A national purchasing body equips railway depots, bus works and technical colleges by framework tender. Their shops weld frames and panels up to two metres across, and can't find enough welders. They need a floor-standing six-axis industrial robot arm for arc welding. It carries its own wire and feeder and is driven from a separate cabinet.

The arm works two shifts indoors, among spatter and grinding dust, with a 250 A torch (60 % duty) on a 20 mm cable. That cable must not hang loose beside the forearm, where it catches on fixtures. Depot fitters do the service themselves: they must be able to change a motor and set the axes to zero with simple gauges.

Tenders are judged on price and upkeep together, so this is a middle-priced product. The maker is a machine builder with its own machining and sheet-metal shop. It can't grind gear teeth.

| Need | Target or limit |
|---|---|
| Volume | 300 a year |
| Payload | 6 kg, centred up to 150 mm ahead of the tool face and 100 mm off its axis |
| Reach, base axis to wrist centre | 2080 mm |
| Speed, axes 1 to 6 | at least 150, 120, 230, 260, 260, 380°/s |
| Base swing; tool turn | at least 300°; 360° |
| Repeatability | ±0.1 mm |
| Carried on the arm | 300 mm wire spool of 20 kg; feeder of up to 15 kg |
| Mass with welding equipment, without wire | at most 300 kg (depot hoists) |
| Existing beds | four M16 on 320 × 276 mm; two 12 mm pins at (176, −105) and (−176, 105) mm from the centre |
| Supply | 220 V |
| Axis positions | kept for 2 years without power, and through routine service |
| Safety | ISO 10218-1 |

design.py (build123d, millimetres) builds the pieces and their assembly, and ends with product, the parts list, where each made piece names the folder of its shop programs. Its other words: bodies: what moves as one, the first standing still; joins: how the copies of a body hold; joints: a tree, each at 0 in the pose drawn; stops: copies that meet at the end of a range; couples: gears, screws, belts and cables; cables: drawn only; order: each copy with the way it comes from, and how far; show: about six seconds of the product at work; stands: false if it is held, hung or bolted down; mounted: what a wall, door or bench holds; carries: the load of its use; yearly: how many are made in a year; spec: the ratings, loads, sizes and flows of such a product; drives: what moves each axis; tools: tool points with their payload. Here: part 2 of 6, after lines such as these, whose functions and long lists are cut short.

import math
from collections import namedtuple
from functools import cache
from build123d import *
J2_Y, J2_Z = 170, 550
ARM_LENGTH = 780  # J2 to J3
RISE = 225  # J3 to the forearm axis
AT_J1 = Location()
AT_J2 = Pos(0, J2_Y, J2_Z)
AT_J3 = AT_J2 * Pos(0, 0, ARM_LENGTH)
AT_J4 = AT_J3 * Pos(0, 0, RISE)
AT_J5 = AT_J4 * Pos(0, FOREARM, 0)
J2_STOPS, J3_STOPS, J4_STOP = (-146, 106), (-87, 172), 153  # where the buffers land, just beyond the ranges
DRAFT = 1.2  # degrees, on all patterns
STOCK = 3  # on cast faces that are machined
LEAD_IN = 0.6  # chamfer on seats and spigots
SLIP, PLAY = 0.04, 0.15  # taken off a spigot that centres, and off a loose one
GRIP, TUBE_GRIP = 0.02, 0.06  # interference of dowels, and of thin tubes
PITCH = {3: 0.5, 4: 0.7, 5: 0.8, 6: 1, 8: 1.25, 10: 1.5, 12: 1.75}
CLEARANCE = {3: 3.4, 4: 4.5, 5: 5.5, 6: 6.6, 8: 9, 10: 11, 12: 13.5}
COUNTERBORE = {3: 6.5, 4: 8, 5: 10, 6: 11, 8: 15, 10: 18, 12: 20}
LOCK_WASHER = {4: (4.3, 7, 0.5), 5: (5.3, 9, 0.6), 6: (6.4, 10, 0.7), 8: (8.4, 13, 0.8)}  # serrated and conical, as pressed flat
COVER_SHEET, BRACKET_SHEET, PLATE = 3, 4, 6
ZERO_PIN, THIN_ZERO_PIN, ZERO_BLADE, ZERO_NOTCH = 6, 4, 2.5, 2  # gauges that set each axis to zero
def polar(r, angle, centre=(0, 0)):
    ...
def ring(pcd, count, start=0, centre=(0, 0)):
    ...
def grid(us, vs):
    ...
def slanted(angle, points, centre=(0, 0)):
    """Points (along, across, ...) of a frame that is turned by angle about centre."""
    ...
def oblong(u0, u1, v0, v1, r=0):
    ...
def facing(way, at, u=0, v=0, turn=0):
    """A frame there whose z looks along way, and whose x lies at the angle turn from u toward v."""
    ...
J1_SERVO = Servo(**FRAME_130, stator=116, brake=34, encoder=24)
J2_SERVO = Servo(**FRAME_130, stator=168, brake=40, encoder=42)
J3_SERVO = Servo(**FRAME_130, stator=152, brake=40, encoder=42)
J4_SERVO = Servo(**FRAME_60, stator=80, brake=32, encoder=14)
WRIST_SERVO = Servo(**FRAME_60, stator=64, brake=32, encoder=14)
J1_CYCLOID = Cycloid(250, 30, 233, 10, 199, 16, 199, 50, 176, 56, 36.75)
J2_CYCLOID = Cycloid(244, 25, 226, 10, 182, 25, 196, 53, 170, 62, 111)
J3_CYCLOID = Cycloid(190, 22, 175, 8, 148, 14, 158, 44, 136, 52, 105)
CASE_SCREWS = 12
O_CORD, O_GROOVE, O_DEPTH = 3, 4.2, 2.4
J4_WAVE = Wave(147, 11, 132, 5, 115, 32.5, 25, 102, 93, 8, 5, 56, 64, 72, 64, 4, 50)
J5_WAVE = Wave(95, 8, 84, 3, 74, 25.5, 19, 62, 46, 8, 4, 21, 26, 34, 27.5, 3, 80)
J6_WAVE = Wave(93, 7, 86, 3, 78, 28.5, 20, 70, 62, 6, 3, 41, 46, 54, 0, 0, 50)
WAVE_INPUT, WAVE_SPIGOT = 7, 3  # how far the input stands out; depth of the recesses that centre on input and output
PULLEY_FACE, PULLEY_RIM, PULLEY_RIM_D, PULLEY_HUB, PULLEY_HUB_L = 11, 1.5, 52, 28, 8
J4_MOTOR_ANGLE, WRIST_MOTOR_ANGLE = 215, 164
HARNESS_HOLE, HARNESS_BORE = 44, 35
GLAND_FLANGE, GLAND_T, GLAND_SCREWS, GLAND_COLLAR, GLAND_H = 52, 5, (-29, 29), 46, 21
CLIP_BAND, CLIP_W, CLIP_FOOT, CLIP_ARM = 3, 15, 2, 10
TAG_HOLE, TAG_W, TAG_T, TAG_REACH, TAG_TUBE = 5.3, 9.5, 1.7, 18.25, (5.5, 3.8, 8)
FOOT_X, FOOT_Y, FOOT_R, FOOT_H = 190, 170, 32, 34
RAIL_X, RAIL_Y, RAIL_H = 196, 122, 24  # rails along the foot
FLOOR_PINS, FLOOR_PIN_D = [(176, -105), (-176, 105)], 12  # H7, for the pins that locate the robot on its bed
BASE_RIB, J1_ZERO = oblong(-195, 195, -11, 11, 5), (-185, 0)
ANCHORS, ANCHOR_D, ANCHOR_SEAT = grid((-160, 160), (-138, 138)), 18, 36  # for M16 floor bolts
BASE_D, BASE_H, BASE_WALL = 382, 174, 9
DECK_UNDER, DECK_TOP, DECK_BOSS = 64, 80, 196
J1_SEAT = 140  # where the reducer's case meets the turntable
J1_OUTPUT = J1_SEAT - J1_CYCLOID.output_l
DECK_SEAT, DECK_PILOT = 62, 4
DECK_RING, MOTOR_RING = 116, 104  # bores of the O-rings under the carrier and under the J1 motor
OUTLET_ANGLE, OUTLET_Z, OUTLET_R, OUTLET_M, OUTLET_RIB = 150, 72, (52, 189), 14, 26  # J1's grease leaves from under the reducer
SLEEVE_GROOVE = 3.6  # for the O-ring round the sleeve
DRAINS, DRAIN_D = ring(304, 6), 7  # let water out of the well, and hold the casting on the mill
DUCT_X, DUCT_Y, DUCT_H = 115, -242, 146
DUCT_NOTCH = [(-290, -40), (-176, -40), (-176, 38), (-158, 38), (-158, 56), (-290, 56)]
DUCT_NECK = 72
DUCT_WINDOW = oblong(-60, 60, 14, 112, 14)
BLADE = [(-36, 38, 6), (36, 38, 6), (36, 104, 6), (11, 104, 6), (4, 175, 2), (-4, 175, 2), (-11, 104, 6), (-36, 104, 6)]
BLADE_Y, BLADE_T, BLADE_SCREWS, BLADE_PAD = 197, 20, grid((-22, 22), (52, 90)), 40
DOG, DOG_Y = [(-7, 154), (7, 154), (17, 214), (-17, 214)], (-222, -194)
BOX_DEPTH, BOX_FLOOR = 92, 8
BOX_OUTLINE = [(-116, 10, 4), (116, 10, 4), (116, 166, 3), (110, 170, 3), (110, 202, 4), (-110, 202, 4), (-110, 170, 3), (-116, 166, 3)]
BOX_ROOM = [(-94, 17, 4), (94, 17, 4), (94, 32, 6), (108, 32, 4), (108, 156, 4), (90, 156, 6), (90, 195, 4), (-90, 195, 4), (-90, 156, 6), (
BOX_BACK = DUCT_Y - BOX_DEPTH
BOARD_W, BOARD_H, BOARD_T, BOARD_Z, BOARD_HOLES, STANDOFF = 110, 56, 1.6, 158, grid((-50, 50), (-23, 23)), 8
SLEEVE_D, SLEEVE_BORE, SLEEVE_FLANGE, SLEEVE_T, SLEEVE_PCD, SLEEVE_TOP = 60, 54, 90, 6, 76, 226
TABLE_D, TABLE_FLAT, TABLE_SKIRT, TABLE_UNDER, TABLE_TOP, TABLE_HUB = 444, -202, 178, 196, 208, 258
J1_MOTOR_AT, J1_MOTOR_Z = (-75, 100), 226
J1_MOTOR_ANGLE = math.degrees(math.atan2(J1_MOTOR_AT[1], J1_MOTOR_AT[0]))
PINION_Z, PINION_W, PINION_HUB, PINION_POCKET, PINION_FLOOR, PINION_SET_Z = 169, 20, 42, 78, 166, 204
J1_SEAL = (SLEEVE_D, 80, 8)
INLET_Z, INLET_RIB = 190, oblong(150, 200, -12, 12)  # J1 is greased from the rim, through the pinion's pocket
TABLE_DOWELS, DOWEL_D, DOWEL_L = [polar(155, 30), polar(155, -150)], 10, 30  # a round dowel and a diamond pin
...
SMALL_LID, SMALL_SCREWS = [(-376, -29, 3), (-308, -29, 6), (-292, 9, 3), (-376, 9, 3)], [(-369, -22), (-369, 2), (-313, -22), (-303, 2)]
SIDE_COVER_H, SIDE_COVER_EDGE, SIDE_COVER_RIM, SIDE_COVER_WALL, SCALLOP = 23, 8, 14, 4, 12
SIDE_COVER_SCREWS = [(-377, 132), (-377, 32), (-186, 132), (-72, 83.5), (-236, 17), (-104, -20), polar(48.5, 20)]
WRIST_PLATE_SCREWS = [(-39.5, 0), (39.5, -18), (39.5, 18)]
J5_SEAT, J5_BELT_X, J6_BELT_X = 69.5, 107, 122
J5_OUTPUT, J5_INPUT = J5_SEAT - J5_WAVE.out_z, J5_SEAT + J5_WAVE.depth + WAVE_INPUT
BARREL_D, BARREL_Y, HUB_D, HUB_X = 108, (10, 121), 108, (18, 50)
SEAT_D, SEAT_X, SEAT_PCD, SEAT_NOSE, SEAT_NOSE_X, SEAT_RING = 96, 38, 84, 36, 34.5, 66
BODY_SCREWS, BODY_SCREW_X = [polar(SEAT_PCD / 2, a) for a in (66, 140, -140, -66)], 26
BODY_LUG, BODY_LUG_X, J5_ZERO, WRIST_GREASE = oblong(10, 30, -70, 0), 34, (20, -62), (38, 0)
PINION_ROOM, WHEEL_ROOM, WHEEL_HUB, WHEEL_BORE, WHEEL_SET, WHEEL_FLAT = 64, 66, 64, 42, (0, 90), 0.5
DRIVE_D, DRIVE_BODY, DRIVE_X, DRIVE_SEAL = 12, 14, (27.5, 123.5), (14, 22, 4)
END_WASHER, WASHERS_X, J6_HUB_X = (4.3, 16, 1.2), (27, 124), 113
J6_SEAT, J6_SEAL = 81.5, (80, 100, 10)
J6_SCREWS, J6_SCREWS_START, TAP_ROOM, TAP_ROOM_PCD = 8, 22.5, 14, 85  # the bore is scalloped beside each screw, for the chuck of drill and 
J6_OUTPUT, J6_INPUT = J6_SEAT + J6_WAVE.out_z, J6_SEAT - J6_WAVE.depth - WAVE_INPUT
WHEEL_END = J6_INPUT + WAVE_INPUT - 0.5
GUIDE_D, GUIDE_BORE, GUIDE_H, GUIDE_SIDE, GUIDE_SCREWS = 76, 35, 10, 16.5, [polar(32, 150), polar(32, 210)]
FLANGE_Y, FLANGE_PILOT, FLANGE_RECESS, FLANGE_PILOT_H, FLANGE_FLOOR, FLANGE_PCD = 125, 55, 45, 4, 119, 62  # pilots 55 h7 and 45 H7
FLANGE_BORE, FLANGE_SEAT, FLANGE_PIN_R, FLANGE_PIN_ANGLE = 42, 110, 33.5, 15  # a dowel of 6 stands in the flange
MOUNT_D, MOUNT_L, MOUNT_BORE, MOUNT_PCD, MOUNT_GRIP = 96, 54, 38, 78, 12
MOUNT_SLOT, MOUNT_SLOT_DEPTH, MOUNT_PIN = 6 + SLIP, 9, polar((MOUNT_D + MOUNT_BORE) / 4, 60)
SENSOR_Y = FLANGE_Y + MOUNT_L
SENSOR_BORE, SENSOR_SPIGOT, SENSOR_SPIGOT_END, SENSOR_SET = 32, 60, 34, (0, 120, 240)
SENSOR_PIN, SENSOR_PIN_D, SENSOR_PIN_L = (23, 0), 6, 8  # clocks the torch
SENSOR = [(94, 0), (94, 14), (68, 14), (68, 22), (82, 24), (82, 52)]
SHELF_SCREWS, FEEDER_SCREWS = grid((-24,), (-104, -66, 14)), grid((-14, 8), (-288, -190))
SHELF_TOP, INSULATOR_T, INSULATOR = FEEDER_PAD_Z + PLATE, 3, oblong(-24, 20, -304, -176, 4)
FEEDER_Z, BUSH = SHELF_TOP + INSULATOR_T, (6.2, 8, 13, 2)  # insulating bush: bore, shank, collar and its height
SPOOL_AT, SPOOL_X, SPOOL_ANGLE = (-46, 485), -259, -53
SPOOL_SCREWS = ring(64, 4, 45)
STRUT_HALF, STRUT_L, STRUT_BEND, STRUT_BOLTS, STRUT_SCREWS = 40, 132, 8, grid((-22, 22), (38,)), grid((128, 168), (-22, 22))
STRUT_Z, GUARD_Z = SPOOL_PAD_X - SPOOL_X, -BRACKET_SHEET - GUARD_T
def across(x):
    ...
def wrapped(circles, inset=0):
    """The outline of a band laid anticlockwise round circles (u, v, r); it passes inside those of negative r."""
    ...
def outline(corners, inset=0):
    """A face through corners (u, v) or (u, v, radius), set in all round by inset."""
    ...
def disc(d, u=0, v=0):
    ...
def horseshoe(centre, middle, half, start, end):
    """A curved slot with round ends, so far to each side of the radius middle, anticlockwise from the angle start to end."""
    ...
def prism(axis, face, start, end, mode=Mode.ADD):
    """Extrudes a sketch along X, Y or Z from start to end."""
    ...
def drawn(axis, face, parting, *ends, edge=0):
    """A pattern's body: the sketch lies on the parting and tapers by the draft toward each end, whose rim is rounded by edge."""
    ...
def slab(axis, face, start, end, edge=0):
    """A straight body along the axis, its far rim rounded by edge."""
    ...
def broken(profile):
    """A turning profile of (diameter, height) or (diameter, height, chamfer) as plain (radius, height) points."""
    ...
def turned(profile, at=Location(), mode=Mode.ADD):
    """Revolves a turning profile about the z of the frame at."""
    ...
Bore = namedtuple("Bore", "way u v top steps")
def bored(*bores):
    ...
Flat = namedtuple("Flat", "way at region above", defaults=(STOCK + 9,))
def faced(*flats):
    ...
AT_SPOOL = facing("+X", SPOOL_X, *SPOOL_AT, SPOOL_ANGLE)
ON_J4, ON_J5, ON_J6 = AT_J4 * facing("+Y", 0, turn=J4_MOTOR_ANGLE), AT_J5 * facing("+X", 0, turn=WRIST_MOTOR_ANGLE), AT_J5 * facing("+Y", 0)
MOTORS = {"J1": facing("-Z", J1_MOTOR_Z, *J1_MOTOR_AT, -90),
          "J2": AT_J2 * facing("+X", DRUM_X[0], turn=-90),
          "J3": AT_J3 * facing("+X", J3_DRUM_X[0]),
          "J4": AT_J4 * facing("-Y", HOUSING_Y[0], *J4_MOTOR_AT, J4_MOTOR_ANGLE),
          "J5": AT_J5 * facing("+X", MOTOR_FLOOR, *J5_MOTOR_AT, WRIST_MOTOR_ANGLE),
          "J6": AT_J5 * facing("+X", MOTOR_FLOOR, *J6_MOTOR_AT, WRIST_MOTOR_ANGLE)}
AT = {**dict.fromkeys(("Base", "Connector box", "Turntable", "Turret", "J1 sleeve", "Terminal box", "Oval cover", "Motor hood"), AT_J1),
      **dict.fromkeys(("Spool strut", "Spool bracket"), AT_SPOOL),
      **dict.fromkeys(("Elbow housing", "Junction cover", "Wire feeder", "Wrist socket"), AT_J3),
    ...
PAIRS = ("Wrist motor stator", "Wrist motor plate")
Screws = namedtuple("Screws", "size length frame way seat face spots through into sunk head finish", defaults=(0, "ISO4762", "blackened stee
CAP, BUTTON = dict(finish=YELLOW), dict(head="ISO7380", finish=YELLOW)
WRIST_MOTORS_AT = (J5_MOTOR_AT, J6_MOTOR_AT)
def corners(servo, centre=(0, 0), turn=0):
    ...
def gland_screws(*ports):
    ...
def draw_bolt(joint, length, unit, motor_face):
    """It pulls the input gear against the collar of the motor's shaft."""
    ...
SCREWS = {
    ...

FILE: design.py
    "Spool screw": Screws(6, 25, AT_SPOOL, "+Z", BRACKET_SHEET, GUARD_Z, SPOOL_SCREWS, ["Spool bracket", "Spool arm", "Guard disc"], "Spool hub", head="ISO7380", finish="zinc steel"),
    "J2 case screw": Screws(10, 40, AT_J2, "+X", J2_SEAT + J2_CYCLOID.flange, J2_SEAT, ring(J2_CYCLOID.pcd, CASE_SCREWS, 15), ["J2 reducer case"], "Turret"),
    # Class 12.9 on hardened washers, at 50 kN each: they hold 5700 N m, which is more than the reducer's emergency stop.
    "J2 arm screw": Screws(12, 35, AT_J2, "+X", LOZENGE_FLOOR + ARM_WASHER[2], J2_OUTPUT, J2_GROUPS, ["Lower arm"], "J2 reducer output", **CAP),
    "J2 draw bolt": draw_bolt("J2", 80, J2_CYCLOID, DRUM_X[0] - J2_SEAT),
    "J3 draw bolt": draw_bolt("J3", 45, J3_CYCLOID, J3_DRUM_X[0] - J3_SEAT),
    "J2 motor screw": Screws(8, 30, AT_J2, "-X", DRUM_X[0] - J2_SERVO.flange, DRUM_X[0], corners(J2_SERVO), ["J2 motor stator"], "Turret"),
    "J3 case screw": Screws(8, 40, AT_J3, "+X", J3_SEAT + J3_CYCLOID.flange, J3_SEAT, ring(J3_CYCLOID.pcd, CASE_SCREWS), ["J3 reducer case"], "Elbow housing"),
    "J3 arm screw": Screws(10, 25, AT_J3, "+X", HIGH_FLOOR - 11.5, J3_OUTPUT, J3_GROUPS, ["Lower arm"], "J3 reducer output", 11.5),
    "Arm cap screw": Screws(8, 16, AT_J3, "+X", HIGH_FLOOR + COVER_SHEET + CAP_BOSS_FLOOR, HIGH_FLOOR, [(0, 0)], ["Arm cap"], "Lower arm", **BUTTON),
    "Arm gland screw": Screws(5, 12, AT_J2, "-X", ARM_BELLY - GLAND_T, ARM_BELLY, gland_screws(ARM_PORTS[0]) + [(0, ARM_PORTS[1][1] + step) for step in GLAND_SCREWS], [], "Lower arm"),
    "Arm earth screw": Screws(5, 8, AT_J2, "-X", ARM_BELLY - TAG_T, ARM_BELLY, [ARM_EARTH], [], "Lower arm", finish="zinc steel"),
    "Elbow gland screw": Screws(5, 12, AT_J3, "-Z", CHIN_Z - GLAND_T, CHIN_Z, gland_screws(ELBOW_EXIT), [], "Elbow housing"),
    "Elbow clip screw": Screws(6, 10, AT_J3, "-X", CHIN_X[0] - CLIP_FOOT, CHIN_X[0], [ELBOW_CLIP_AT], [], "Elbow housing"),
    "Elbow earth screw": Screws(5, 8, AT_J3, "+X", ELBOW_ROOM_X[0] + TAG_T, ELBOW_ROOM_X[0], [ELBOW_EARTH], [], "Elbow housing", finish="zinc steel"),
    "J3 motor screw": Screws(8, 25, AT_J3, "-X", J3_DRUM_X[0] - J3_SERVO.flange, J3_DRUM_X[0], corners(J3_SERVO), ["J3 motor stator"], "Elbow housing"),
    "Junction screw": Screws(4, 60, AT_J3, "+X", JUNCTION_X + JUNCTION_H - 6, JUNCTION_X, JUNCTION_SCREWS, ["Junction cover"], "Elbow housing", 6, **CAP),
    "Socket screw": Screws(4, 12, AT_J3, "+X", JUNCTION_X + SOCKET_FOOT, JUNCTION_X, [(SOCKET_AT[0], SOCKET_AT[1] + step) for step in SOCKET_EARS], ["Wrist socket"], "Elbow housing"),
    "Shelf screw": Screws(6, 16, AT_J3, "+Z", SHELF_TOP, FEEDER_PAD_Z, SHELF_SCREWS, ["Feeder shelf"], "Elbow housing", head="ISO7380"),
    "Feeder screw": Screws(6, 20, AT_J3, "-Z", FEEDER_PAD_Z - BUSH[3], FEEDER_Z, FEEDER_SCREWS, ["Feeder insulator"], "Wire feeder", head="ISO7380"),
    "J4 case screw": Screws(5, 20, AT_J4, "-Y", J4_FLANGE_Y, J4_SEAT, ring(J4_WAVE.pcd, CASE_SCREWS, J4_MOTOR_ANGLE + 15), ["J4 reducer case"], "Elbow housing"),
    "J4 shaft screw": Screws(5, 16, AT_J4, "+Y", J4_OUTPUT + J4_SHAFT_T, J4_OUTPUT, ring(J4_WAVE.out_pcd, J4_WAVE.out_n), ["J4 shaft"], "J4 reducer output"),
    "Shaft clip screw": Screws(6, 8, AT_J4, "+X", SHAFT_CLIP_X + CLIP_FOOT, SHAFT_CLIP_X, [(SHAFT_CLIP_Y, 0)], [], "J4 shaft", head="ISO7380"),
    "J4 pulley screw": Screws(4, 25, ON_J4, "-Z", J4_BELT_Y - PULLEY_FACE / 2, J4_INPUT, ring(J4_WAVE.in_pcd, 6), ["J4 pulley"], "J4 reducer input"),
    "J4 motor screw": Screws(5, 12, MOTORS["J4"], "-Z", -J4_SERVO.flange, 0, corners(J4_SERVO), ["J4 motor stator"], "J4 motor plate"),
    "J4 plate screw": Screws(4, 16, MOTORS["J4"], "+Z", PLATE, 0, J4_PLATE_SCREWS, [], "Elbow housing"),
    "Belt cover screw": Screws(4, 40, AT_J4, "-Y", BELT_COVER_Y + 5, HOUSING_Y[0], BELT_COVER_SCREWS, ["Belt cover"], "Elbow housing", 5, **CAP),
    "J4 sleeve screw": Screws(4, 10, AT_J4, "-Y", BELT_COVER_Y - J4_SLEEVE_T, BELT_COVER_Y, ring(J4_SLEEVE_PCD, 3, 90), ["J4 sleeve"], "Belt cover", **BUTTON),
    "Forearm flange screw": Screws(6, 25, AT_J4, "+Y", TUBE_Y[0] + TUBE_SPIGOT - 7, ADAPTER_Y + WAVE_SPIGOT, ring(J4_SHAFT_PCD, 8, 22.5), ["Forearm flange"], "J4 shaft", 7),
    "Rear tube screw": Screws(10, 30, AT_J4, "+Y", TUBE_Y[0] + TUBE_FLANGE, TUBE_Y[0], EAR_SCREWS, ["Forearm tube"], "Forearm flange", **CAP),
    "Front tube screw": Screws(10, 30, AT_J4, "-Y", TUBE_Y[1] - TUBE_FLANGE, TUBE_Y[1], EAR_SCREWS, ["Forearm tube"], "Wrist carrier", **CAP),
    "J5 case screw": Screws(3, 16, AT_J5, "-X", J5_SEAT - J5_WAVE.flange, J5_SEAT, ring(J5_WAVE.pcd, CASE_SCREWS), ["J5 reducer case"], "Wrist carrier"),
    "Seat screw": Screws(4, 16, AT_J5, "-X", SEAT_X + 4.5, J5_OUTPUT, ring(J5_WAVE.out_pcd, J5_WAVE.out_n), ["Bearing seat"], "J5 reducer output", 4.5),
    "Wrist body screw": Screws(5, 25, AT_J5, "-X", BODY_SCREW_X, SEAT_X, BODY_SCREWS, ["Wrist body"], "Bearing seat", BODY_SCREW_X + SEAT_PCD / 2),
    "Guide screw": Screws(4, 12, AT_J5, "-Y", BARREL_Y[0] - GUIDE_H + 4.5, BARREL_Y[0], GUIDE_SCREWS, ["Cable guide"], "Wrist body", 4.5),
    "J5 pulley screw": Screws(3, 12, ON_J5, "+Z", J5_BELT_X + PULLEY_FACE / 2 - 4.5, J5_INPUT, ring(J5_WAVE.in_pcd, 6), ["J5 pulley"], "J5 reducer input", 4.5),
    "Pinion end screw": Screws(4, 12, ON_J5, "-Z", WASHERS_X[0] - END_WASHER[2], DRIVE_X[0], [(0, 0)], [], "Drive shaft", head="ISO7380"),
    "Pulley end screw": Screws(4, 12, ON_J5, "+Z", WASHERS_X[1] + END_WASHER[2], DRIVE_X[1], [(0, 0)], [], "Drive shaft"),
    "Wrist motor screw": Screws(5, 12, AT_J5, "-X", MOTOR_FLOOR - WRIST_SERVO.flange, MOTOR_FLOOR, [p for c in WRIST_MOTORS_AT for p in corners(WRIST_SERVO, c, WRIST_MOTOR_ANGLE)], ["Wrist motor stator"], "Wrist motor plate"),
    "Wrist plate screw": Screws(4, 12, AT_J5, "+X", MOTOR_FLOOR + PLATE, MOTOR_FLOOR, [p for c in WRIST_MOTORS_AT for p in slanted(WRIST_MOTOR_ANGLE, WRIST_PLATE_SCREWS, c)], [], "Wrist carrier"),
    "Wrist clip screw": Screws(6, 16, AT_J5, "+X", WRIST_CLIP_X + CLIP_FOOT, WRIST_CLIP_X, [WRIST_CLIP_AT], [], "Wrist carrier"),
    "Wrist earth screw": Screws(5, 16, AT_J5, "-X", MOTOR_ROOM_X[1] - TAG_T, MOTOR_ROOM_X[1], [WRIST_EARTH], [], "Wrist carrier", finish="zinc steel"),
    "Side cover screw": Screws(4, 20, AT_J5, "+X", CHEEK_X[1] + 12, CHEEK_X[1], SIDE_COVER_SCREWS, ["Side cover"], "Wrist carrier", SIDE_COVER_H - 12, **CAP),
    "Left lid screw": Screws(4, 10, AT_J5, "-X", MOTOR_BOX_X - COVER_SHEET, MOTOR_BOX_X, LEFT_SCREWS, ["Left lid"], "Wrist carrier", **BUTTON),
    "Small lid screw": Screws(4, 10, AT_J5, "+X", CHIN_FACE_X + COVER_SHEET, CHIN_FACE_X, SMALL_SCREWS, ["Small lid"], "Wrist carrier", **BUTTON),
    "J6 case screw": Screws(3, 16, ON_J6, "+Z", J6_SEAT + J6_WAVE.flange, J6_SEAT, ring(J6_WAVE.pcd, J6_SCREWS, J6_SCREWS_START), ["J6 reducer case"], "Wrist body"),
    "Tool flange screw": Screws(3, 16, ON_J6, "+Z", FLANGE_SEAT, J6_OUTPUT, ring(J6_WAVE.out_pcd, J6_WAVE.out_n), ["Tool flange"], "J6 reducer output", FLANGE_Y - FLANGE_SEAT),
    "Torch mount screw": Screws(4, 20, ON_J6, "+Z", FLANGE_Y + MOUNT_GRIP, FLANGE_Y, ring(FLANGE_PCD, 6, 30), ["Torch mount"], "Tool flange", MOUNT_L - MOUNT_GRIP),
    "Sensor screw": Screws(5, 25, ON_J6, "+Z", SENSOR_Y + SENSOR[1][1], SENSOR_Y, ring(MOUNT_PCD, 3), ["Sensor flange"], "Torch mount", finish="zinc steel")}

# These clamp less than their own diameter, so they stretch little, and lie on lock washers.
LOCKED = ["Hood front screw", "Hood top screw", "Side plate screw", "Side cap screw", "Tab screw", "Strut screw", "Arm cap screw", "Arm earth screw", "Elbow earth screw",
          "Wrist earth screw", "Pinion end screw", "Pulley end screw", "Left lid screw", "Small lid screw"]

# Each link and tool is centred by a pilot and clocked by a pin, which stands half out of the piece that grips it, toward way.
# A pin that slides into a round hole has a diamond head, which bears only across the line to the centre; the torch mount has a slot instead
Dowels = namedtuple("Dowels", "size length frame way face spots tight sliding")
DOWELS = {
    "Base dowel": Dowels(10, 30, AT_J1, "+Z", J1_OUTPUT, [polar(71, 30)], "Base", "J1 reducer output"),
    "Turret dowel": Dowels(DOWEL_D, 2 * (TABLE_TOP - TABLE_UNDER), AT_J1, "+Z", TABLE_TOP, TABLE_DOWELS[1:], "Turntable", "Turret"),
    "J2 dowel": Dowels(10, 30, AT_J2, "-X", J2_OUTPUT, [polar(70, 30)], "Lower arm", "J2 reducer output"),
    "J3 dowel": Dowels(10, 30, AT_J3, "-X", J3_OUTPUT, [polar(50, 270)], "Lower arm", "J3 reducer output"),
    "Shaft dowel": Dowels(6, 16, AT_J4, "-Y", ADAPTER_Y + WAVE_SPIGOT, [(J4_SHAFT_PCD / 2, 0)], "Forearm flange", "J4 shaft"),
    "Stop dowel": Dowels(DOWEL_D, 2 * STOP_L, AT_J4, "-Y", ADAPTER_Y, [polar(STOP_R, STOP_ANGLE)], "Forearm flange", None),
    "Rear tube dowel": Dowels(6, 16, AT_J4, "+Y", TUBE_Y[0], [EAR_DOWEL], "Forearm flange", "Forearm tube"),
    "Front tube dowel": Dowels(6, 16, AT_J4, "-Y", TUBE_Y[1], [EAR_DOWEL], "Wrist carrier", "Forearm tube"),
    "Seat dowel": Dowels(6, 16, AT_J5, "-X", SEAT_X, [(-SEAT_PCD / 2, 0)], "Bearing seat", "Wrist body"),
    "Flange dowel": Dowels(6, 16, ON_J6, "+Z", FLANGE_Y, [polar(FLANGE_PIN_R, FLANGE_PIN_ANGLE)], "Tool flange", None),
    "Mount dowel": Dowels(6, 16, ON_J6, "+Z", SENSOR_Y, [MOUNT_PIN], "Torch mount", "Sensor flange")}

# Frames that look out of a face, where a plug, a buffer or a set screw sits.
J1_INLET = Rot(0, 0, J1_MOTOR_ANGLE) * facing("+X", TABLE_D / 2 - 0.5, 0, INLET_Z)
J1_OUTLET = Rot(0, 0, OUTLET_ANGLE) * facing("+X", OUTLET_R[1], 0, OUTLET_Z)
J2_PORTS = [AT_J2 * facing("-X", DRUM_X[0], *spot) for spot in J2_GREASE]
J3_PORTS = [AT_J3 * Rot(angle, 0, 0) * facing("+Y", J3_DRUM_D / 2 - 0.5, J3_GREASE_X) for angle in J3_GREASE]
WRIST_PORT = AT_J5 * facing("-X", -BARREL_D / 2 + 0.5, *WRIST_GREASE)
AT_ANVIL = ROOF * Pos(*ANVIL_AT)
J2_BUFFERS = [ARM_BACK * facing("-Y", 0, *ARM_BUFFER), WEDGE_FACE * facing("-Y", 0, *WEDGE_BUFFER)]
J3_BUFFERS = [BAR_BACK * facing("-Y", 0, BAR_BUFFER_X - ARM_PARTING), AT_J3 * facing("-Z", CHIN_Z, *CHIN_BUFFER)]
WHEEL_SETS = [ON_J6 * Rot(0, 0, angle) * facing("+X", WHEEL_HUB / 2 - SLIP / 2, 0, (J6_INPUT + WHEEL_END) / 2) for angle in WHEEL_SET]
SENSOR_SETS = [AT["Sensor flange"] * Rot(0, 0, angle) * facing("+X", SENSOR_SPIGOT / 2 - SLIP / 2 + 10, 0, SENSOR_SPIGOT_END - 5) for angle in SENSOR_SET]

BUSH_SET = AT_J5 * facing("-Z", CABLE_EXIT[1] - BUSH_GROOVE_D / 2 - BUSH_SET_L, CABLE_EXIT[0], BUSH_SET_Y)


def on_face(frame, way, face, *spots):
    return [frame * facing(way, face, *spot) for spot in spots]


# Holes that no screw or dowel makes: piece, places, diameter, depth, thread.
OTHER_HOLES = [
    ("Base", on_face(AT_J1, "+Z", FOOT_H - 2, *ANCHORS), ANCHOR_D, FOOT_H, 0),
    ("Base", on_face(AT_J1, "+Z", DECK_TOP, *DRAINS), DRAIN_D, DECK_TOP - DECK_UNDER + 1, 0),
    ("Base", [J1_OUTLET], OUTLET_M, GREASE_L + 2, FINE_PITCH),
    ("Base", [J1_OUTLET], OUTLET_M - 2, OUTLET_R[1] - OUTLET_R[0], 0),
    ("Base", on_face(AT_J1, "+Z", J1_OUTPUT - O_DEPTH, polar(OUTLET_R[0], OUTLET_ANGLE)), GREASE_WAY, J1_OUTPUT - O_DEPTH - OUTLET_Z, 0),
    ("Connector box", on_face(AT["Battery board"], "+Z", -STANDOFF, *BOARD_HOLES), 3, BOX_FLOOR + 1, PITCH[3]),
    ("Turntable", [J1_INLET], GREASE_M, GREASE_L + 2, FINE_PITCH),
    ("Turntable", [J1_INLET], GREASE_WAY, 60, 0),
    ("Turret", J2_PORTS, GREASE_M, J2_CAVITY - DRUM_X[0] + 3, FINE_PITCH),
    ("Turret", [Pos(*eye) for eye in EYES], 10, 26, PITCH[10]),
    ("Turret", [AT_ANVIL], ANVIL_M, 24, PITCH[ANVIL_M]),
    ("Turret", J2_BUFFERS[1:], BUFFER_M, 15, PITCH[BUFFER_M]),
    ("Turret", on_face(AT_J1, "-Y", COLLAR_BACK + 2, COLLAR_HOLE), 5, 8, PITCH[5]),
    ("Terminal box", [AT["Earth terminal"]], 14, 11, 0),
    ("Pinion", on_face(AT["Pinion"], "+X", PINION_HUB / 2, (0, PINION_SET_Z)), 6, 10, PITCH[6]),
    ("Lower arm", on_face(AT_J2, "-X", ARM_PARTING, *ARM_DRAINS[:2]), DRAIN_D, LOW_STEP - ARM_PARTING + 2, 0),
    ("Lower arm", on_face(AT_J2, "-X", ARM_BELLY, *ARM_DRAINS[2:], RECESS_DRAIN), DRAIN_D, HIGH_FLOOR - ARM_BELLY + 2, 0),
    ("Lower arm", J2_BUFFERS[:1] + J3_BUFFERS[:1], BUFFER_M, 18, PITCH[BUFFER_M]),
    ("Lower arm", on_face(ARM_BACK, "-Y", 0, ARM_LIFT), LIFT_M, 18, FINE_PITCH),
    ("Elbow housing", J3_PORTS, GREASE_M, GREASE_L + 2, FINE_PITCH),
    ("Elbow housing", J3_PORTS, GREASE_WAY, J3_DRUM_D / 2 - J3_GREASE_R + 1.5, 0),
    ("Elbow housing", on_face(AT_J3, "+X", J3_CAVITY, *[polar(J3_GREASE_R, angle) for angle in J3_GREASE]), GREASE_WAY - 1, J3_CAVITY - J3_GREASE_X, 0),
    ("Elbow housing", [AT_J3 * Rot(J3_WEEP[0], 0, 0) * facing("+Y", J3_DRUM_D / 2 - 1.5, J3_WEEP[1])], GREASE_WAY, 10, 0),
    ("Elbow housing", on_face(AT_J3, "-Y", FEEDER_PAD[0][0], *grid(FEEDER_PAD_HOLES, (100,))), 6, 12, PITCH[6]),
    ("Elbow housing", J3_BUFFERS[1:], BUFFER_M, 12, PITCH[BUFFER_M]),
    ("Elbow housing", on_face(AT_J3, "+Y", CHIN_PLUG_Y + 1, CHIN_PASSAGE), FITTING_M, CHIN_PLUG_Y - FITTING_Y + 2, FINE_PITCH),
    ("Forearm flange", on_face(AT_J4, "-Y", ADAPTER_Y, (14, 94)), 8, ADAPTER_T + 3, PITCH[8]),
    ("Wrist carrier", [BUSH_SET * Pos(0, 0, 1)], BUSH_SET_M, BUSH_SET_L, PITCH[BUSH_SET_M]),
    ("Wrist body", [WRIST_PORT], GREASE_M, GREASE_L + 2, FINE_PITCH),
    ("Wrist body", [WRIST_PORT], GREASE_WAY, (BARREL_D - WHEEL_ROOM) / 2 + 1, 0),
    ("Mitre wheel", WHEEL_SETS, 3, 5, PITCH[3]),
    ("Collision sensor", [at * Pos(0, 0, 1) for at in SENSOR_SETS], 6, 11, PITCH[6])]

# Reamed holes: piece, places, diameter, depth. At the zero of an axis a gauge pin passes from one link into the next
PIN_HOLES = [
    ("Base", on_face(AT_J1, "-Z", 0, *FLOOR_PINS), FLOOR_PIN_D, 18),
    ("Turntable", on_face(AT_J1, "+Z", TABLE_TOP, TABLE_DOWELS[0]), DOWEL_D - GRIP, TABLE_TOP - TABLE_UNDER + 2),
    ("Turret", on_face(AT_J1, "-Z", TABLE_TOP, TABLE_DOWELS[0]), DOWEL_D, TURRET_FLOOR + 2),
    ("Turntable", on_face(AT_J1, "+Z", TABLE_TOP, J1_ZERO), ZERO_PIN, TABLE_TOP - TABLE_UNDER + 2),
    ("Base", on_face(AT_J1, "+Z", BASE_H, J1_ZERO), ZERO_PIN, 12),
    ("Lower arm", on_face(AT_J2, "-X", ARM_PARTING, J2_ZERO), ZERO_PIN, ARM_FOOT_X - ARM_PARTING + 2),
    ("Turret", on_face(AT_J2, "+X", DRUM_X[1], J2_ZERO), ZERO_PIN, 12),
    ("Lower arm", on_face(AT_J3, "-X", ARM_HEAD_X, J3_ZERO), THIN_ZERO_PIN, ARM_LUG_X - ARM_HEAD_X + 2),
    ("Elbow housing", on_face(AT_J3, "+X", J3_DRUM_X[1], J3_ZERO), THIN_ZERO_PIN, 10),
    ("Forearm tube", on_face(AT_J4, "-Y", TUBE_Y[0], J4_ZERO), ZERO_PIN, TUBE_FLANGE + STOCK + 2),
    ("Forearm flange", on_face(AT_J4, "+Y", TUBE_Y[0], J4_ZERO), ZERO_PIN, ADAPTER_T + 2),
    ("Elbow housing", on_face(AT_J4, "+Y", HOUSING_Y[1], J4_ZERO), ZERO_PIN, 12),
    ("Wrist carrier", on_face(AT_J5, "-X", CHEEK_BOSS_X + 1, J5_ZERO), ZERO_PIN, 24),
    ("Wrist body", on_face(AT_J5, "+X", HUB_X[1], J5_ZERO), ZERO_PIN, 10),
    ("Collision sensor", on_face(AT["Sensor flange"], "-Z", SENSOR_SPIGOT_END, SENSOR_PIN), SENSOR_PIN_D, SENSOR_PIN_L + 2)]

# A hole in a piece's own coordinates: the frame looks out of the face; a counterbore stands above that face.
Hole = namedtuple("Hole", "at d depth pitch seat_d sunk reamed", defaults=(0, 0, 0, False))


def seated(name):
    """The faces that the screws of that name bear on."""
    s = SCREWS[name]
    return on_face(s.frame, s.way, s.seat, *s.spots)


def screwed(name):
    """Where the screws of that name sit."""
    lift = LOCK_WASHER[SCREWS[name].size][2] if name in LOCKED else 0
    return [at * Pos(0, 0, lift) for at in seated(name)]


def locked(size):
    """For each lock washer of that size: its screw's name, and where it lies."""
    return [(name, at) for name in LOCKED if SCREWS[name].size == size for at in seated(name)]


def pinned(name):
    """The middles of the dowels of that name; x looks away from the centre."""
    pin = DOWELS[name]
    return [pin.frame * facing(pin.way, pin.face, u, v, math.degrees(math.atan2(v, u))) for u, v in pin.spots]


def under(name, turn):
    """The face under a single screw, for the clip or terminal that it holds."""
    s = SCREWS[name]
    return s.frame * facing(s.way, s.face, *s.spots[0], turn)


def holes(piece):
    local, found = AT[piece].inverse(), []
    for name, s in SCREWS.items():
        grip, seats = abs(s.seat - s.face), seated(name)[:len(s.spots) // 2 if piece in PAIRS else None]
        seat_d = SCALLOP if name == "Side cover screw" else COUNTERBORE[s.size]
        if piece in s.through:
            found += [Hole(local * at, CLEARANCE[s.size], grip, 0, seat_d, s.sunk * (piece == s.through[0])) for at in seats]
        if piece == s.into:
            found += [Hole(local * at * Pos(0, 0, -grip), s.size, math.ceil(s.length - grip + 2 * PITCH[s.size]), PITCH[s.size]) for at in seats]
    for name, pin in DOWELS.items():
        if piece == pin.tight:
            found += [Hole(local * at, pin.size - GRIP, pin.length / 2 + 1, reamed=True) for at in pinned(name)]
        if piece == pin.sliding:
            found += [Hole(local * at * Rot(180, 0, 0), pin.size, pin.length / 2 + 2, reamed=True) for at in pinned(name)]
    found += [Hole(local * at, d, depth, reamed=True) for owner, places, d, depth in PIN_HOLES if owner == piece for at in places]
    return found + [Hole(local * at, d, depth, pitch) for owner, places, d, depth, pitch in OTHER_HOLES if owner == piece for at in places]


def tap_drill(hole):
    return round(hole.d - hole.pitch + 0.01, 1)


def drill_depth(hole):
    return hole.depth + math.ceil(2 * hole.pitch)


def drilled(piece):
    """Cuts all holes of that piece; threads stand at their major diameter."""
    cutters = []
    for hole in holes(piece):
        top = [(0, hole.sunk + 3), (hole.seat_d, hole.sunk + 3), (hole.seat_d, 0), (hole.d, 0)] if hole.sunk else [(0, 0.5), (hole.d, 0.5)]
        core = tap_drill(hole)
        floor = [(core, -hole.depth), (core, -drill_depth(hole)), (0, -drill_depth(hole) - 0.3 * core)] if hole.pitch else [(0, -hole.depth - 0.3 * hole.d)]
        cutters.append(hole.at * Solid.revolve(Plane.XZ * outline(broken(top + [(hole.d, -hole.depth)] + floor)), 360, Axis.Z))
    add(cutters, mode=Mode.SUBTRACT)


def tapped(piece):
    """The threads of a piece, for its entry in the product."""
    return [thread(hole.d, hole.pitch, hole.at.position, (hole.at * Pos(0, 0, -hole.depth)).position) for hole in holes(piece) if hole.pitch]


def thread(d, pitch, start, end, male=False):
    return {"male": male, "d": d, "pitch": pitch, "from": [round(c, 3) for c in start], "to": [round(c, 3) for c in end]}


# ================================================================ base
BASE_BORES = [Bore("+Z", 0, 0, J1_OUTPUT + DECK_PILOT, [(J1_CYCLOID.output, J1_OUTPUT, LEAD_IN), (DECK_RING + 2 * O_CORD, J1_OUTPUT - O_DEPTH, 0), (SLEEVE_D, DECK_SEAT - 1, 0)]),
              Bore("-Z", 0, 0, DECK_SEAT, [(SLEEVE_D + 2 * O_DEPTH, DECK_SEAT + SLEEVE_GROOVE, LEAD_IN)])]
ANCHOR_SEATS = [Bore("+Z", x, y, FOOT_H, [(ANCHOR_SEAT, FOOT_H - 2, 0)]) for x, y in ANCHORS]


def outlet_rib():
    return outline(slanted(OUTLET_ANGLE, oblong(OUTLET_R[0], BASE_D / 2, -OUTLET_RIB / 2, OUTLET_RIB / 2, 5)))


@cache
def base_body():
    with BuildPart() as base:
        add(drawn("Z", disc(BASE_D), -STOCK, BASE_H, edge=3))
        add(drawn("Z", outline(oblong(-FOOT_X, FOOT_X, -FOOT_Y, FOOT_Y, FOOT_R)), -STOCK, FOOT_H, edge=4))
        add(drawn("Z", outline(oblong(-RAIL_X, RAIL_X, -RAIL_Y, RAIL_Y, 5)), -STOCK, RAIL_H, edge=2))
        add(drawn("Z", outline(oblong(-DUCT_X, DUCT_X, DUCT_Y - STOCK - 3, 0, 5)), -STOCK, DUCT_H, edge=4))
        add(drawn("Z", outline(BASE_RIB), -STOCK, BASE_H - 0.5))
        add(drawn("Z", outline(oblong(-BLADE_PAD, BLADE_PAD, 0, BLADE_Y + STOCK + 2, 5)), -STOCK, BLADE[2][1], edge=3))
        well = drawn("Z", disc(BASE_D - 2 * BASE_WALL - 7), BASE_H + 1, DECK_TOP, edge=10)
        rib = drawn("Z", outlet_rib(), DECK_TOP - 5, OUTLET_Z + OUTLET_RIB / 2, edge=4)
        add(well - rib - drawn("Z", disc(DECK_BOSS), DECK_TOP - 5, J1_OUTPUT + DECK_PILOT + STOCK), mode=Mode.SUBTRACT)
    return base.part


@cache
def base_room():
    with BuildPart() as room:  # the cable space under the deck, and its way to the connector box
        add(slab("Z", disc(BASE_D - 2 * BASE_WALL - 4), -40, DECK_UNDER, edge=10))
        prism("Z", disc(DECK_BOSS), DECK_SEAT - STOCK, DECK_UNDER + 1, Mode.SUBTRACT)
        prism("Z", outlet_rib(), DECK_SEAT, DECK_UNDER + 1, Mode.SUBTRACT)
        prism("Z", disc(SLEEVE_D - 2 * STOCK), 0, J1_OUTPUT + 40)
        prism("Y", outline(DUCT_WINDOW), DUCT_Y - 48, -BASE_D / 2 - 2)
        prism("Y", outline(oblong(DUCT_WINDOW[0][0], DUCT_WINDOW[1][0], DUCT_WINDOW[0][1], DECK_UNDER - 4, 14)), -BASE_D / 2 - 20, -BASE_D / 4)
        prism("Y", outline(oblong(-DUCT_NECK - 6, DUCT_NECK + 6, DECK_UNDER + 2, DUCT_H - BASE_WALL, 10)), DUCT_Y + 14, -BASE_D / 2 - 2)
        for side in (-1, 1):  # the duct is cut back over the rear feet
            add(slab("X", outline(DUCT_NOTCH), side * DUCT_NECK, side * (DUCT_X + 24)) - slab("Z", disc(BASE_D - 6), 0, BASE_H))
    return room.part


BASE_FLATS = [Flat("-Z", 0, disc(3 * BASE_D)),
              Flat("-Z", DECK_SEAT, disc(DECK_BOSS + 8)),
              Flat("+Z", J1_OUTPUT + DECK_PILOT, disc(DECK_BOSS + 8)),
              Flat("-Y", DUCT_Y, disc(3 * BASE_D)),
              Flat("+Y", BLADE_Y, disc(3 * BASE_D))]


def make_base():
    with BuildPart() as base:
        add(base_body())
        add(base_room(), mode=Mode.SUBTRACT)
        faced(*BASE_FLATS)
        bored(*BASE_BORES, *ANCHOR_SEATS)
        drilled("Base")
    return base.part


@cache
def connector_box_body():
    return drawn("Y", outline(BOX_OUTLINE), BOX_BACK - STOCK, DUCT_Y + STOCK)


@cache
def connector_box_room():
    with BuildPart() as room:
        add(slab("Y", outline(BOX_ROOM), BOX_BACK - 30, DUCT_Y - BOX_FLOOR, edge=3))
        prism("Y", outline(DUCT_WINDOW, 4), DUCT_Y - 20, DUCT_Y + 25)
    return room.part


BOX_FLATS = [Flat("-Y", BOX_BACK, disc(3 * BASE_D)),
             Flat("+Y", DUCT_Y, disc(3 * BASE_D))]


def make_connector_box():
    with BuildPart() as box:
        add(connector_box_body())
        add(connector_box_room(), mode=Mode.SUBTRACT)
        faced(*BOX_FLATS)
        drilled("Connector box")
    return box.part


# ================================================================ turntable and turret
MOTOR_LAND = outline(oblong(-67, 67, -67, 67, 18)).moved(Pos(*J1_MOTOR_AT))
TABLE_BORES = [Bore("-Z", 0, 0, J1_SEAT, [(J1_CYCLOID.pilot, TABLE_UNDER, 1), (J1_SEAL[1] - 10, TABLE_TOP + 1, 0)]),
               Bore("+Z", 0, 0, J1_MOTOR_Z, [(J1_SEAL[1] + 7, TABLE_TOP, 0), (J1_SEAL[1], TABLE_TOP - J1_SEAL[2], LEAD_IN)]),
               Bore("+Z", *J1_MOTOR_AT, J1_MOTOR_Z, [(J1_SERVO.pilot, J1_MOTOR_Z - J1_SERVO.pilot_h - O_DEPTH, LEAD_IN), (PINION_POCKET, PINION_FLOOR, 0)])]


@cache
def turntable_body():
    top, rim = TABLE_TOP + STOCK, TABLE_D
    with BuildPart() as table:
        add(drawn("Z", disc(rim) - outline(oblong(-rim, rim, -rim, TABLE_FLAT)), top, TABLE_SKIRT, edge=4))
        add(drawn("Z", disc(-2 * TABLE_FLAT - 16), TABLE_SKIRT - 1, TABLE_UNDER, edge=6), mode=Mode.SUBTRACT)
        add(drawn("Z", disc(TABLE_HUB), top, J1_SEAT - STOCK))
        add(drawn("Z", disc(PINION_POCKET + 18, *J1_MOTOR_AT), top, PINION_FLOOR - 8, edge=6))
        add(drawn("Z", outline(slanted(J1_MOTOR_ANGLE, INLET_RIB)), top, TABLE_SKIRT + 2))
        add(drawn("Z", outline(oblong(-20, 20, *DOG_Y)), top, DOG[0][1]) & slab("Y", outline(DOG), -rim, 0))
        add(drawn("Z", MOTOR_LAND, top, J1_MOTOR_Z + STOCK))
    return table.part


@cache
def turntable_room():
    with BuildPart() as room:  # gear chamber
        add(slab("Z", disc(J1_CYCLOID.pilot - 2 * STOCK), J1_SEAT - 40, TABLE_UNDER - STOCK))
        prism("Z", disc(J1_SEAL[1] - 10 - 2 * STOCK), J1_SEAT, TABLE_TOP + 35)
        prism("Z", disc(PINION_POCKET - 2 * STOCK, *J1_MOTOR_AT), PINION_FLOOR + STOCK, J1_MOTOR_Z + 35)
    return room.part


TABLE_FLATS = [Flat("+Z", TABLE_TOP, disc(TABLE_D + 10) - MOTOR_LAND),
               Flat("+Z", J1_MOTOR_Z, disc(2 * TABLE_D)),
               Flat("-Z", J1_SEAT, disc(TABLE_D))]


def make_turntable():
    with BuildPart() as table:
        add(turntable_body())
        add(turntable_room(), mode=Mode.SUBTRACT)
        faced(*TABLE_FLATS)
        bored(*TABLE_BORES)
        drilled("Turntable")
    return table.part


def reducer_bores(u, v, faces, seat, cavity, unit, servo):
    """Both sides of a joint's drum: the reducer and the input seal from the right, the motor from the left."""
    seal = cavity - SHAFT_SEAL[2] - 1
    return [Bore("+X", u, v, faces[1], [(unit.od + 3, seat, 0), (unit.pilot, cavity, 1), (SHAFT_SEAL[1], seal, LEAD_IN)]),
            Bore("-X", u, v, faces[0], [(servo.pilot, faces[0] + 7, LEAD_IN), (SHAFT_SEAL[1] - 10, seal + 1, 0)])]


def reducer_core(u, v, faces, seat, cavity, unit):
    left, right, stock = faces[0] - STOCK, faces[1] + 45, 2 * STOCK
    turned([(0, left - 40), (SHAFT_SEAL[1] - 10 - stock, left - 40), (SHAFT_SEAL[1] - 10 - stock, cavity + STOCK), (unit.pilot - stock, cavity + STOCK),
            (unit.pilot - stock, seat + STOCK), (unit.od + 3 - stock, seat + STOCK), (unit.od + 3 - stock, right), (0, right)], facing("+X", 0, u, v))


J2_DRUM = (J2_Y, J2_Z, DRUM_X, J2_SEAT, J2_CAVITY, J2_CYCLOID)
TURRET_BORES = reducer_bores(*J2_DRUM, J2_SERVO) + [
    Bore("-Y", *TERMINAL_PORT, TERMINAL_Y, [(TERMINAL_PORT_D, TERMINAL_Y + 24, 1)]),
    Bore("+Y", *TURRET_EXIT, TURRET_EXIT_Y, [(HARNESS_HOLE, TURRET_EXIT_Y - 20, 1)])]
TURRET_SPOTS = [Bore("+Z", x, y, z + 6, [(SPOT_D, z, 0)]) for x, y, z in EYES]
TURRET_SPOTS += [Bore("+Z", x, y, OVAL_SEAT + 4, [(20, OVAL_SEAT, 0)]) for x, y in OVAL_EARS]
SIDE_LAND = outline([(-200, 190), (260, 190), (260, 350), (LUG_KEEP[1], 350), LUG_KEEP[1:], (LUG_KEEP[0], LUG_KEEP[2]), (LUG_KEEP[0], 350), (-200, 350)])
DRUM_LAND = outline(oblong(J2_Y - DRUM_D, J2_Y + DRUM_D, DRUM_LAND_Z, J2_Z + DRUM_D))
TERMINAL_LAND = outline(oblong(TERMINAL_OUTLINE[0][0] - 4, SIDE_X + 20, TABLE_TOP - 20, 302, 10))
HOOD_LAND = [(HOOD_Y[0] - 1, HOOD_Z[1]), (HOOD_Y[1], HOOD_Z[1], HOOD_BEND), (HOOD_Y[1], TURRET_UNDER - 2), (215, TURRET_UNDER - 2), (215, 445), (HOOD_Y[0] - 1, 445)]
TURRET_OPENING = disc(270).fuse(outline(oblong(-69, 69, -69, 69, 18)).moved(Pos(*J1_MOTOR_AT)), disc(16, -128, 31)).clean()


def tier(plan, bottom, top, edge):
    """A storey of the turret: its plan, with draft on top and bottom toward the left and right."""
    return slab("Z", plan, bottom - 5, top - 1, edge) & drawn("X", outline(oblong(-TABLE_D, TABLE_D, bottom, top)), 0, -TABLE_D, TABLE_D)


@cache
def turret_body():
    with BuildPart() as turret:
        add(tier(outline(LOWER_PLAN), TURRET_UNDER, LOWER_TOP, 8))
        add(tier(outline(UPPER_PLAN), LOWER_TOP - 12, UPPER_TOP, 7))
        add(tier(outline(UPPER_SIDE_PLAN), LOWER_TOP - 24, UPPER_TOP, 7))
        collar = slab("Z", disc(TABLE_D - 2), TURRET_UNDER - 5, COLLAR_TOP - 1, 14)
        add(collar & drawn("X", outline(oblong(COLLAR_BACK, -60, TURRET_UNDER, COLLAR_TOP)), 0, -TABLE_D, COLLAR_END))
        add(drawn("X", outline(HUMP_SIDE), 0, *HUMP_X) & slab("Z", outline(oblong(*HUMP_X, -TABLE_D, HUMP_SIDE[3][0] + 1, 4)), 0, J2_Z))
        add(drawn("X", outline(NECK_SIDE), 0, NECK_X))
        add(drawn("X", disc(DRUM_D, J2_Y, J2_Z), 0, DRUM_X[1] + STOCK))
        for left, right in DRUM_RIBS:
            prism("X", outline(DRUM_RIB_SIDE), left, right)
        add(drawn("X", outline(SIDE_BOX), 0, SIDE_X + STOCK))
        add(drawn("X", outline(LUG_SIDE), 0, LUG_X + STOCK))
        add(drawn("X", outline(slanted(WEDGE_ANGLE, WEDGE, (J2_Y, J2_Z))), 0, WEDGE_X))
        add(drawn("X", outline(SPOOL_PAD), HUMP_X[0] + 20, SPOOL_PAD_X - STOCK))
    return turret.part


def drum_pocket(inset=0):
    """A horseshoe behind the reducer's screws, with round ends."""
    inner, outer = DRUM_POCKET
    middle = (inner + outer) / 4
    end = math.degrees(math.asin(DRUM_POCKET_LOW / middle))
    return horseshoe((J2_Y, J2_Z), middle, (outer - inner) / 4 - inset, end, 180 - end)


@cache
def turret_room():
    floor, wall = TABLE_TOP + TURRET_FLOOR, TURRET_WALL
    with BuildPart() as room:
        prism("Z", outline(LOWER_PLAN, wall), floor, LOWER_TOP - wall - 4)
        add(slab("Z", outline(oblong(HUMP_X[0] + wall, HUMP_X[1] - wall, LOWER_PLAN[6][1] + wall + 4, 40, 30)), floor + 10, UPPER_TOP - wall - 4, 6))
        add(slab("X", outline([(-50, 300), (173, 300), (173, 405, 6), (12, 405, 8), (-50, 352)]), HUMP_X[1] - wall, HUMP_X[0] + wall, 6))
        # The rear wall and the spool's pad are hollowed from inside, so that they freeze with the other walls.
        add(slab("Z", outline(LOWER_PLAN, wall), floor, UPPER_TOP - wall - 4) & slab("Z", outline(oblong(HUMP_X[0] + wall, 0, -TABLE_D, 0)), floor, UPPER_TOP))
        prism("X", outline(SPOOL_PAD, wall) - [disc(SPOOL_PAD_BOSS, *spot) for spot in slanted(SPOOL_ANGLE, STRUT_SCREWS, SPOOL_AT)], HUMP_X[0] + 2, HUMP_X[0] + wall + 1)
        prism("X", outline(SIDE_WINDOW), NECK_X, SIDE_X + 45)
        prism("Z", TURRET_OPENING, TABLE_TOP - 50, floor + 20)
        prism("Z", outline(oblong(-69, 69, -69, 69, 18)).moved(Pos(*J1_MOTOR_AT)), floor, LOWER_TOP)
        prism("Z", wrapped(OVAL_PORT), LOWER_TOP, OVAL_TOP)
        prism("X", outline(NECK_ROOM), *NECK_ROOM_X)
        prism("X", outline(LUG_ROOM), NECK_X - wall, LUG_ROOM_END)
        prism("Z", outline(EYE_BOSS), EYE_BOSS_Z, UPPER_TOP, Mode.SUBTRACT)
        prism("X", outline(BULKHEAD), HATCH_X[1], NECK_ROOM_X[0], Mode.SUBTRACT)
        prism("X", outline(PIER), NECK_ROOM_X[1], NECK_X, Mode.SUBTRACT)
        prism("X", outline(TIE_BEAM), TIE_X, NECK_ROOM_X[1], Mode.SUBTRACT)
        front, top = HOOD_LAND[3][0], HOOD_LAND[4][1]
        add(slab("Z", outline(oblong(*HATCH_X, HATCH_Y, front + HATCH_R, HATCH_R)), 0, top) & slab("Y", outline(oblong(*HATCH_X, HATCH_Z, top + HATCH_R, HATCH_R)), 0, front))
        prism("X", outline(HOOD_LAND), HOOD_X[0] - 12, HOOD_X[1] + 1)
        reducer_core(*J2_DRUM)
        add(slab("X", drum_pocket(), -40, DRUM_POCKET_X, 4))
    return room.part


TURRET_FLATS = [Flat("-Z", TABLE_TOP, disc(2 * TABLE_D)),
                Flat("-X", DRUM_X[0], DRUM_LAND),
                Flat("+X", DRUM_X[1], disc(DRUM_D + 10, J2_Y, J2_Z)),
                Flat("+X", SIDE_X, SIDE_LAND),
                Flat("+X", LUG_X, outline(LUG_SIDE, -5)),
                Flat("-X", SPOOL_PAD_X, outline(SPOOL_PAD, -2)),
                Flat("-Y", TERMINAL_Y, TERMINAL_LAND, 40),
                Flat("+Y", TURRET_EXIT_Y, Pos(*TURRET_EXIT) * outline(TURRET_EXIT_LAND), 30)]


def make_turret():
    with BuildPart() as turret:
        add(turret_body())
        add(turret_room(), mode=Mode.SUBTRACT)
        faced(*TURRET_FLATS)
        bored(*TURRET_BORES, *TURRET_SPOTS)
        drilled("Turret")
    return turret.part


@cache
def oval_cover_body():
    foot = OVAL_SEAT - STOCK
    with BuildPart() as cover:
        add(drawn("Z", wrapped(OVAL, -0.8), foot, OVAL_TOP - 1, edge=5))
        add(drawn("Z", disc(OVAL_RING), OVAL_TOP - 3, OVAL_TOP + STOCK))
        for x, y in OVAL_EARS:
            add(drawn("Z", wrapped([(x, y, 8), (x + 16, y, 8)]), foot, OVAL_SEAT + OVAL_EAR_H))
    return cover.part


@cache
def oval_cover_room():
    with BuildPart() as room:
        add(slab("Z", wrapped(OVAL, OVAL_WALL + 0.5), OVAL_SEAT - 20, OVAL_TOP - OVAL_WALL - 1, 2))
        prism("X", outline(OVAL_RIM), -OVAL_RING, OVAL_RING)  # the rim follows the hump
        for x, y in OVAL_EARS:
            prism("Z", disc(17, x, y), OVAL_SEAT - 10, OVAL_SEAT + OVAL_EAR_H, Mode.SUBTRACT)
    return room.part


OVAL_FLATS = [Flat("-Z", OVAL_SEAT, disc(4 * OVAL_RING, 0, OVAL_EARS[0][1])), Flat("+Z", OVAL_TOP + 1, disc(OVAL_RING + 4))]


def make_oval_cover():
    with BuildPart() as cover:
        add(oval_cover_body())
        add(oval_cover_room(), mode=Mode.SUBTRACT)
        faced(*OVAL_FLATS)
        drilled("Oval cover")
    return cover.part

@cache
def terminal_box_body():
    return drawn("Y", outline(TERMINAL_OUTLINE[:1] + [(x + STOCK, z, r) for x, z, r in TERMINAL_OUTLINE[1:3]] + TERMINAL_OUTLINE[3:]), TERMINAL_Y + STOCK, TERMINAL_Y - TERMINAL_DEPTH, edge=2)


@cache
def terminal_box_room():
    back, side = TERMINAL_Y - TERMINAL_DEPTH, TERMINAL_OUTLINE[1][0]
    with BuildPart() as room:
        prism("Y", outline(TERMINAL_OUTLINE, TERMINAL_WALL + 1), TERMINAL_Y + 30, back + TERMINAL_WALL)
        prism("Y", outline(oblong(side - 9, side, 0, J2_Z)), TERMINAL_Y + 30, back, Mode.SUBTRACT)
        for x, z in TERMINAL_SCREWS:
            prism("Y", disc(15, x, z), TERMINAL_Y + STOCK, back, Mode.SUBTRACT)
    return room.part


TERMINAL_FLATS = [Flat("+Y", TERMINAL_Y, outline(TERMINAL_OUTLINE, -10)), Flat("+X", TERMINAL_OUTLINE[1][0], disc(4 * TERMINAL_DEPTH, *LUG_PLATE_AT))]


def make_terminal_box():
    with BuildPart() as box:
        add(terminal_box_body())
        add(terminal_box_room(), mode=Mode.SUBTRACT)
        faced(*TERMINAL_FLATS)
        drilled("Terminal box")
    return box.part


# ================================================================ lower arm
ARM_BORES = [Bore("-X", 0, 0, ARM_PARTING, [(J2_CYCLOID.nose + 6, J2_OUTPUT - 5, 0), (J2_CYCLOID.output, J2_OUTPUT, LEAD_IN)]),
             Bore("-X", 0, ARM_LENGTH, ARM_HEAD_X, [(J3_CYCLOID.output, J3_OUTPUT, LEAD_IN)]),
             *[Bore("-X", y, z, ARM_BELLY, [(HARNESS_HOLE, ARM_ROOM_X + 2, 1)]) for y, z in ARM_PORTS]]


@cache
def lower_arm_body():
    low = ARM_PARTING - 30
    spread = 30 * math.tan(math.radians(DRAFT))
    beam = drawn("X", wrapped(ARM_PLAN, -spread), low, 240) & slab("Y", outline(ARM_PROFILE), -150, 150)
    beam = beam.fillet(ARM_EDGE, [e for f in beam.faces() if f.normal_at().X > 0.5 for e in f.edges() if abs(e.center().Y) > 1 or not 0 < e.center().Z < ARM_LENGTH])
    with BuildPart() as arm:
        add(beam)
        split(bisect_by=across(ARM_PARTING))
        add(drawn("X", outline(ARM_BELLY_PLAN), ARM_PARTING, ARM_BELLY, edge=12))
        add(drawn("X", disc(ARM_FOOT_D), ARM_PARTING, ARM_PARTING - STOCK))
        add(drawn("X", disc(ARM_FOOT_D), ARM_PARTING, ARM_FOOT_X, edge=8))
        turned([(0, ARM_FOOT_X - 1), (250, ARM_FOOT_X - 1), (250, ARM_FOOT_X), (226, ARM_FOOT_X + 7), (0, ARM_FOOT_X + 7)], facing("+X", 0))
        add(drawn("X", disc(ARM_HEAD_D, 0, ARM_LENGTH), ARM_PARTING, ARM_HEAD_X - STOCK))
        turned([(0, ARM_PARTING), (ARM_HEAD_D, ARM_PARTING), (154, ARM_LUG_X - 1), (0, ARM_LUG_X - 1)], facing("+X", 0, 0, ARM_LENGTH))
        add(drawn("X", outline(ARM_LUG), ARM_PARTING, ARM_HEAD_X + 4, ARM_LUG_X, edge=3))
        lean = BAR_HALF * math.tan(math.radians(180 - J3_STOPS[1]))
        add(drawn("X", outline([(BAR_REAR - lean, BAR_Z - BAR_HALF, 2), *oblong(0, BAR_FRONT, BAR_Z - BAR_HALF, BAR_Z + BAR_HALF, 2)[1:3], (BAR_REAR + lean, BAR_Z + BAR_HALF, 2)]), ARM_PARTING, BAR_X))
    return arm.part


@cache
def lower_arm_room():
    with BuildPart() as room:
        add(slab("X", outline(ARM_ROOM_PLAN), ARM_BELLY, 240) & slab("Y", outline(ARM_ROOM), -150, 150))
        turned([(0, -26), (LIFT_BOSS, -26, 3), (LIFT_BOSS, 0), (0, 0)], AT_J2.inverse() * ARM_BACK * facing("-Y", 0, *ARM_LIFT) * Pos(0, 0, -6), Mode.SUBTRACT)
        add(drawn("X", wrapped(LOW_RECESS), LOW_STEP, 250))
        prism("X", disc(2 * LOW_RECESS[0][2] - 2), LOW_FLOOR, LOW_STEP + 1)
        add(drawn("X", wrapped(HIGH_RECESS), HIGH_FLOOR, 250))
        prism("X", disc(HIGH_RING[1], 0, ARM_LENGTH) - disc(HIGH_RING[0], 0, ARM_LENGTH), HIGH_FLOOR - 1, HIGH_RING_X, Mode.SUBTRACT)
        prism("Y", outline(HIGH_RIB), -HIGH_RIB_T / 2, HIGH_RIB_T / 2, Mode.SUBTRACT)
        prism("X", disc(J2_CYCLOID.nose), ARM_PARTING - 40, J2_OUTPUT - 5 - STOCK)
        for y, z in ARM_PORTS:
            prism("X", disc(HARNESS_HOLE - 2 * STOCK, y, z), ARM_BELLY - 30, ARM_PARTING + 20)
    return room.part


ARM_FLATS = [Flat("-X", ARM_PARTING, disc(ARM_FOOT_D + 4)),
             Flat("-X", ARM_HEAD_X, disc(ARM_HEAD_D + 4, 0, ARM_LENGTH)),
             *[Flat("+X", LOZENGE_FLOOR, wrapped([(*spot, LOZENGE_R) for spot in group])) for group in J2_LOZENGES]]


def make_lower_arm():
    with BuildPart() as arm:
        add(lower_arm_body())
        add(lower_arm_room(), mode=Mode.SUBTRACT)
        faced(*ARM_FLATS)
        bored(*ARM_BORES)
        drilled("Lower arm")
    return arm.part


# ================================================================ elbow
J3_DRUM = (0, 0, J3_DRUM_X, J3_SEAT, J3_CAVITY, J3_CYCLOID)
ELBOW_BORES = reducer_bores(*J3_DRUM, J3_SERVO) + [
    Bore("-Y", 0, RISE, HOUSING_Y[0], [(J4_WAVE.od + 3, J4_SEAT, 0), (J4_WAVE.body, CHAMBER_Y[0] + 1, LEAD_IN)]),
    Bore("+Y", 0, RISE, HOUSING_Y[1], [(J4_BEARING[1], CHAMBER_Y[1] - 1, 1)]),
    Bore("-Z", *ELBOW_EXIT, CHIN_Z, [(HARNESS_HOLE, CHIN_Z + 14, 1)])]
J3_MOTOR_LAND = outline(oblong(-81, 81, -81, 81, 45))
CHIN_LAND = outline(oblong(CHIN_X[0] - 14, CHIN_X[1] + 14, 182, 266, 10))


def housing_outline():
    """The J4 housing and its motor lobe, about the J4 axis."""
    return disc(HOUSING_D).fuse(outline(slanted(J4_MOTOR_ANGLE, LOBE))).clean()


@cache
def elbow_body():
    on_j4, (rear, front) = Pos(0, RISE), HOUSING_Y
    keel = polar(30, 262, slanted(J4_MOTOR_ANGLE, [(LOBE[1][0] - 30, 21)])[0])
    with BuildPart() as elbow:
        add(drawn("X", disc(J3_DRUM_D), 0, J3_DRUM_X[0] - STOCK, J3_DRUM_X[1] + STOCK))
        add(drawn("X", outline(FEEDER_PAD), 0, *FEEDER_PAD_X, edge=3))
        add(drawn("X", outline(SHOULDER_SIDE), 0, J3_DRUM_X[1] - 2, edge=3))
        add(drawn("X", outline(ELBOW_LUG), 0, ELBOW_LUG_X, edge=3))
        add(drawn("X", outline(ELBOW_NECK), 0, *ELBOW_NECK_X) - slab("X", disc(J3_DRUM_D - 6), J3_DRUM_X[0] - STOCK + 1, -50))
        add(drawn("X", outline(CHIN_SIDE), 0, *CHIN_X, edge=4))
        add(drawn("X", outline(JUNCTION, -2), 0, JUNCTION_X + STOCK))
        add(slab("Y", on_j4 * disc(HOUSING_D), rear - STOCK, front + 8) & drawn("X", outline(oblong(0, front + STOCK + 2, 0, 2 * RISE)), 0, -200, 200))
        ends = drawn("X", outline(oblong(0, LOBE_END, 0, 2 * RISE)), 0, -200, 200)
        add(slab("Y", on_j4 * outline(slanted(J4_MOTOR_ANGLE, LOBE)), rear - STOCK, front) & ends)
        add(slab("Y", on_j4 * outline([keel, (0, HOUSING_BOTTOM - 2), (0, 0), (keel[0], -60)]), rear + 6, front) & ends)
        for side, left, right in (TOP_PAD, TOP_RIDGE):
            add(drawn("X", outline(side), 0, left, right, edge=5))
    return elbow.part
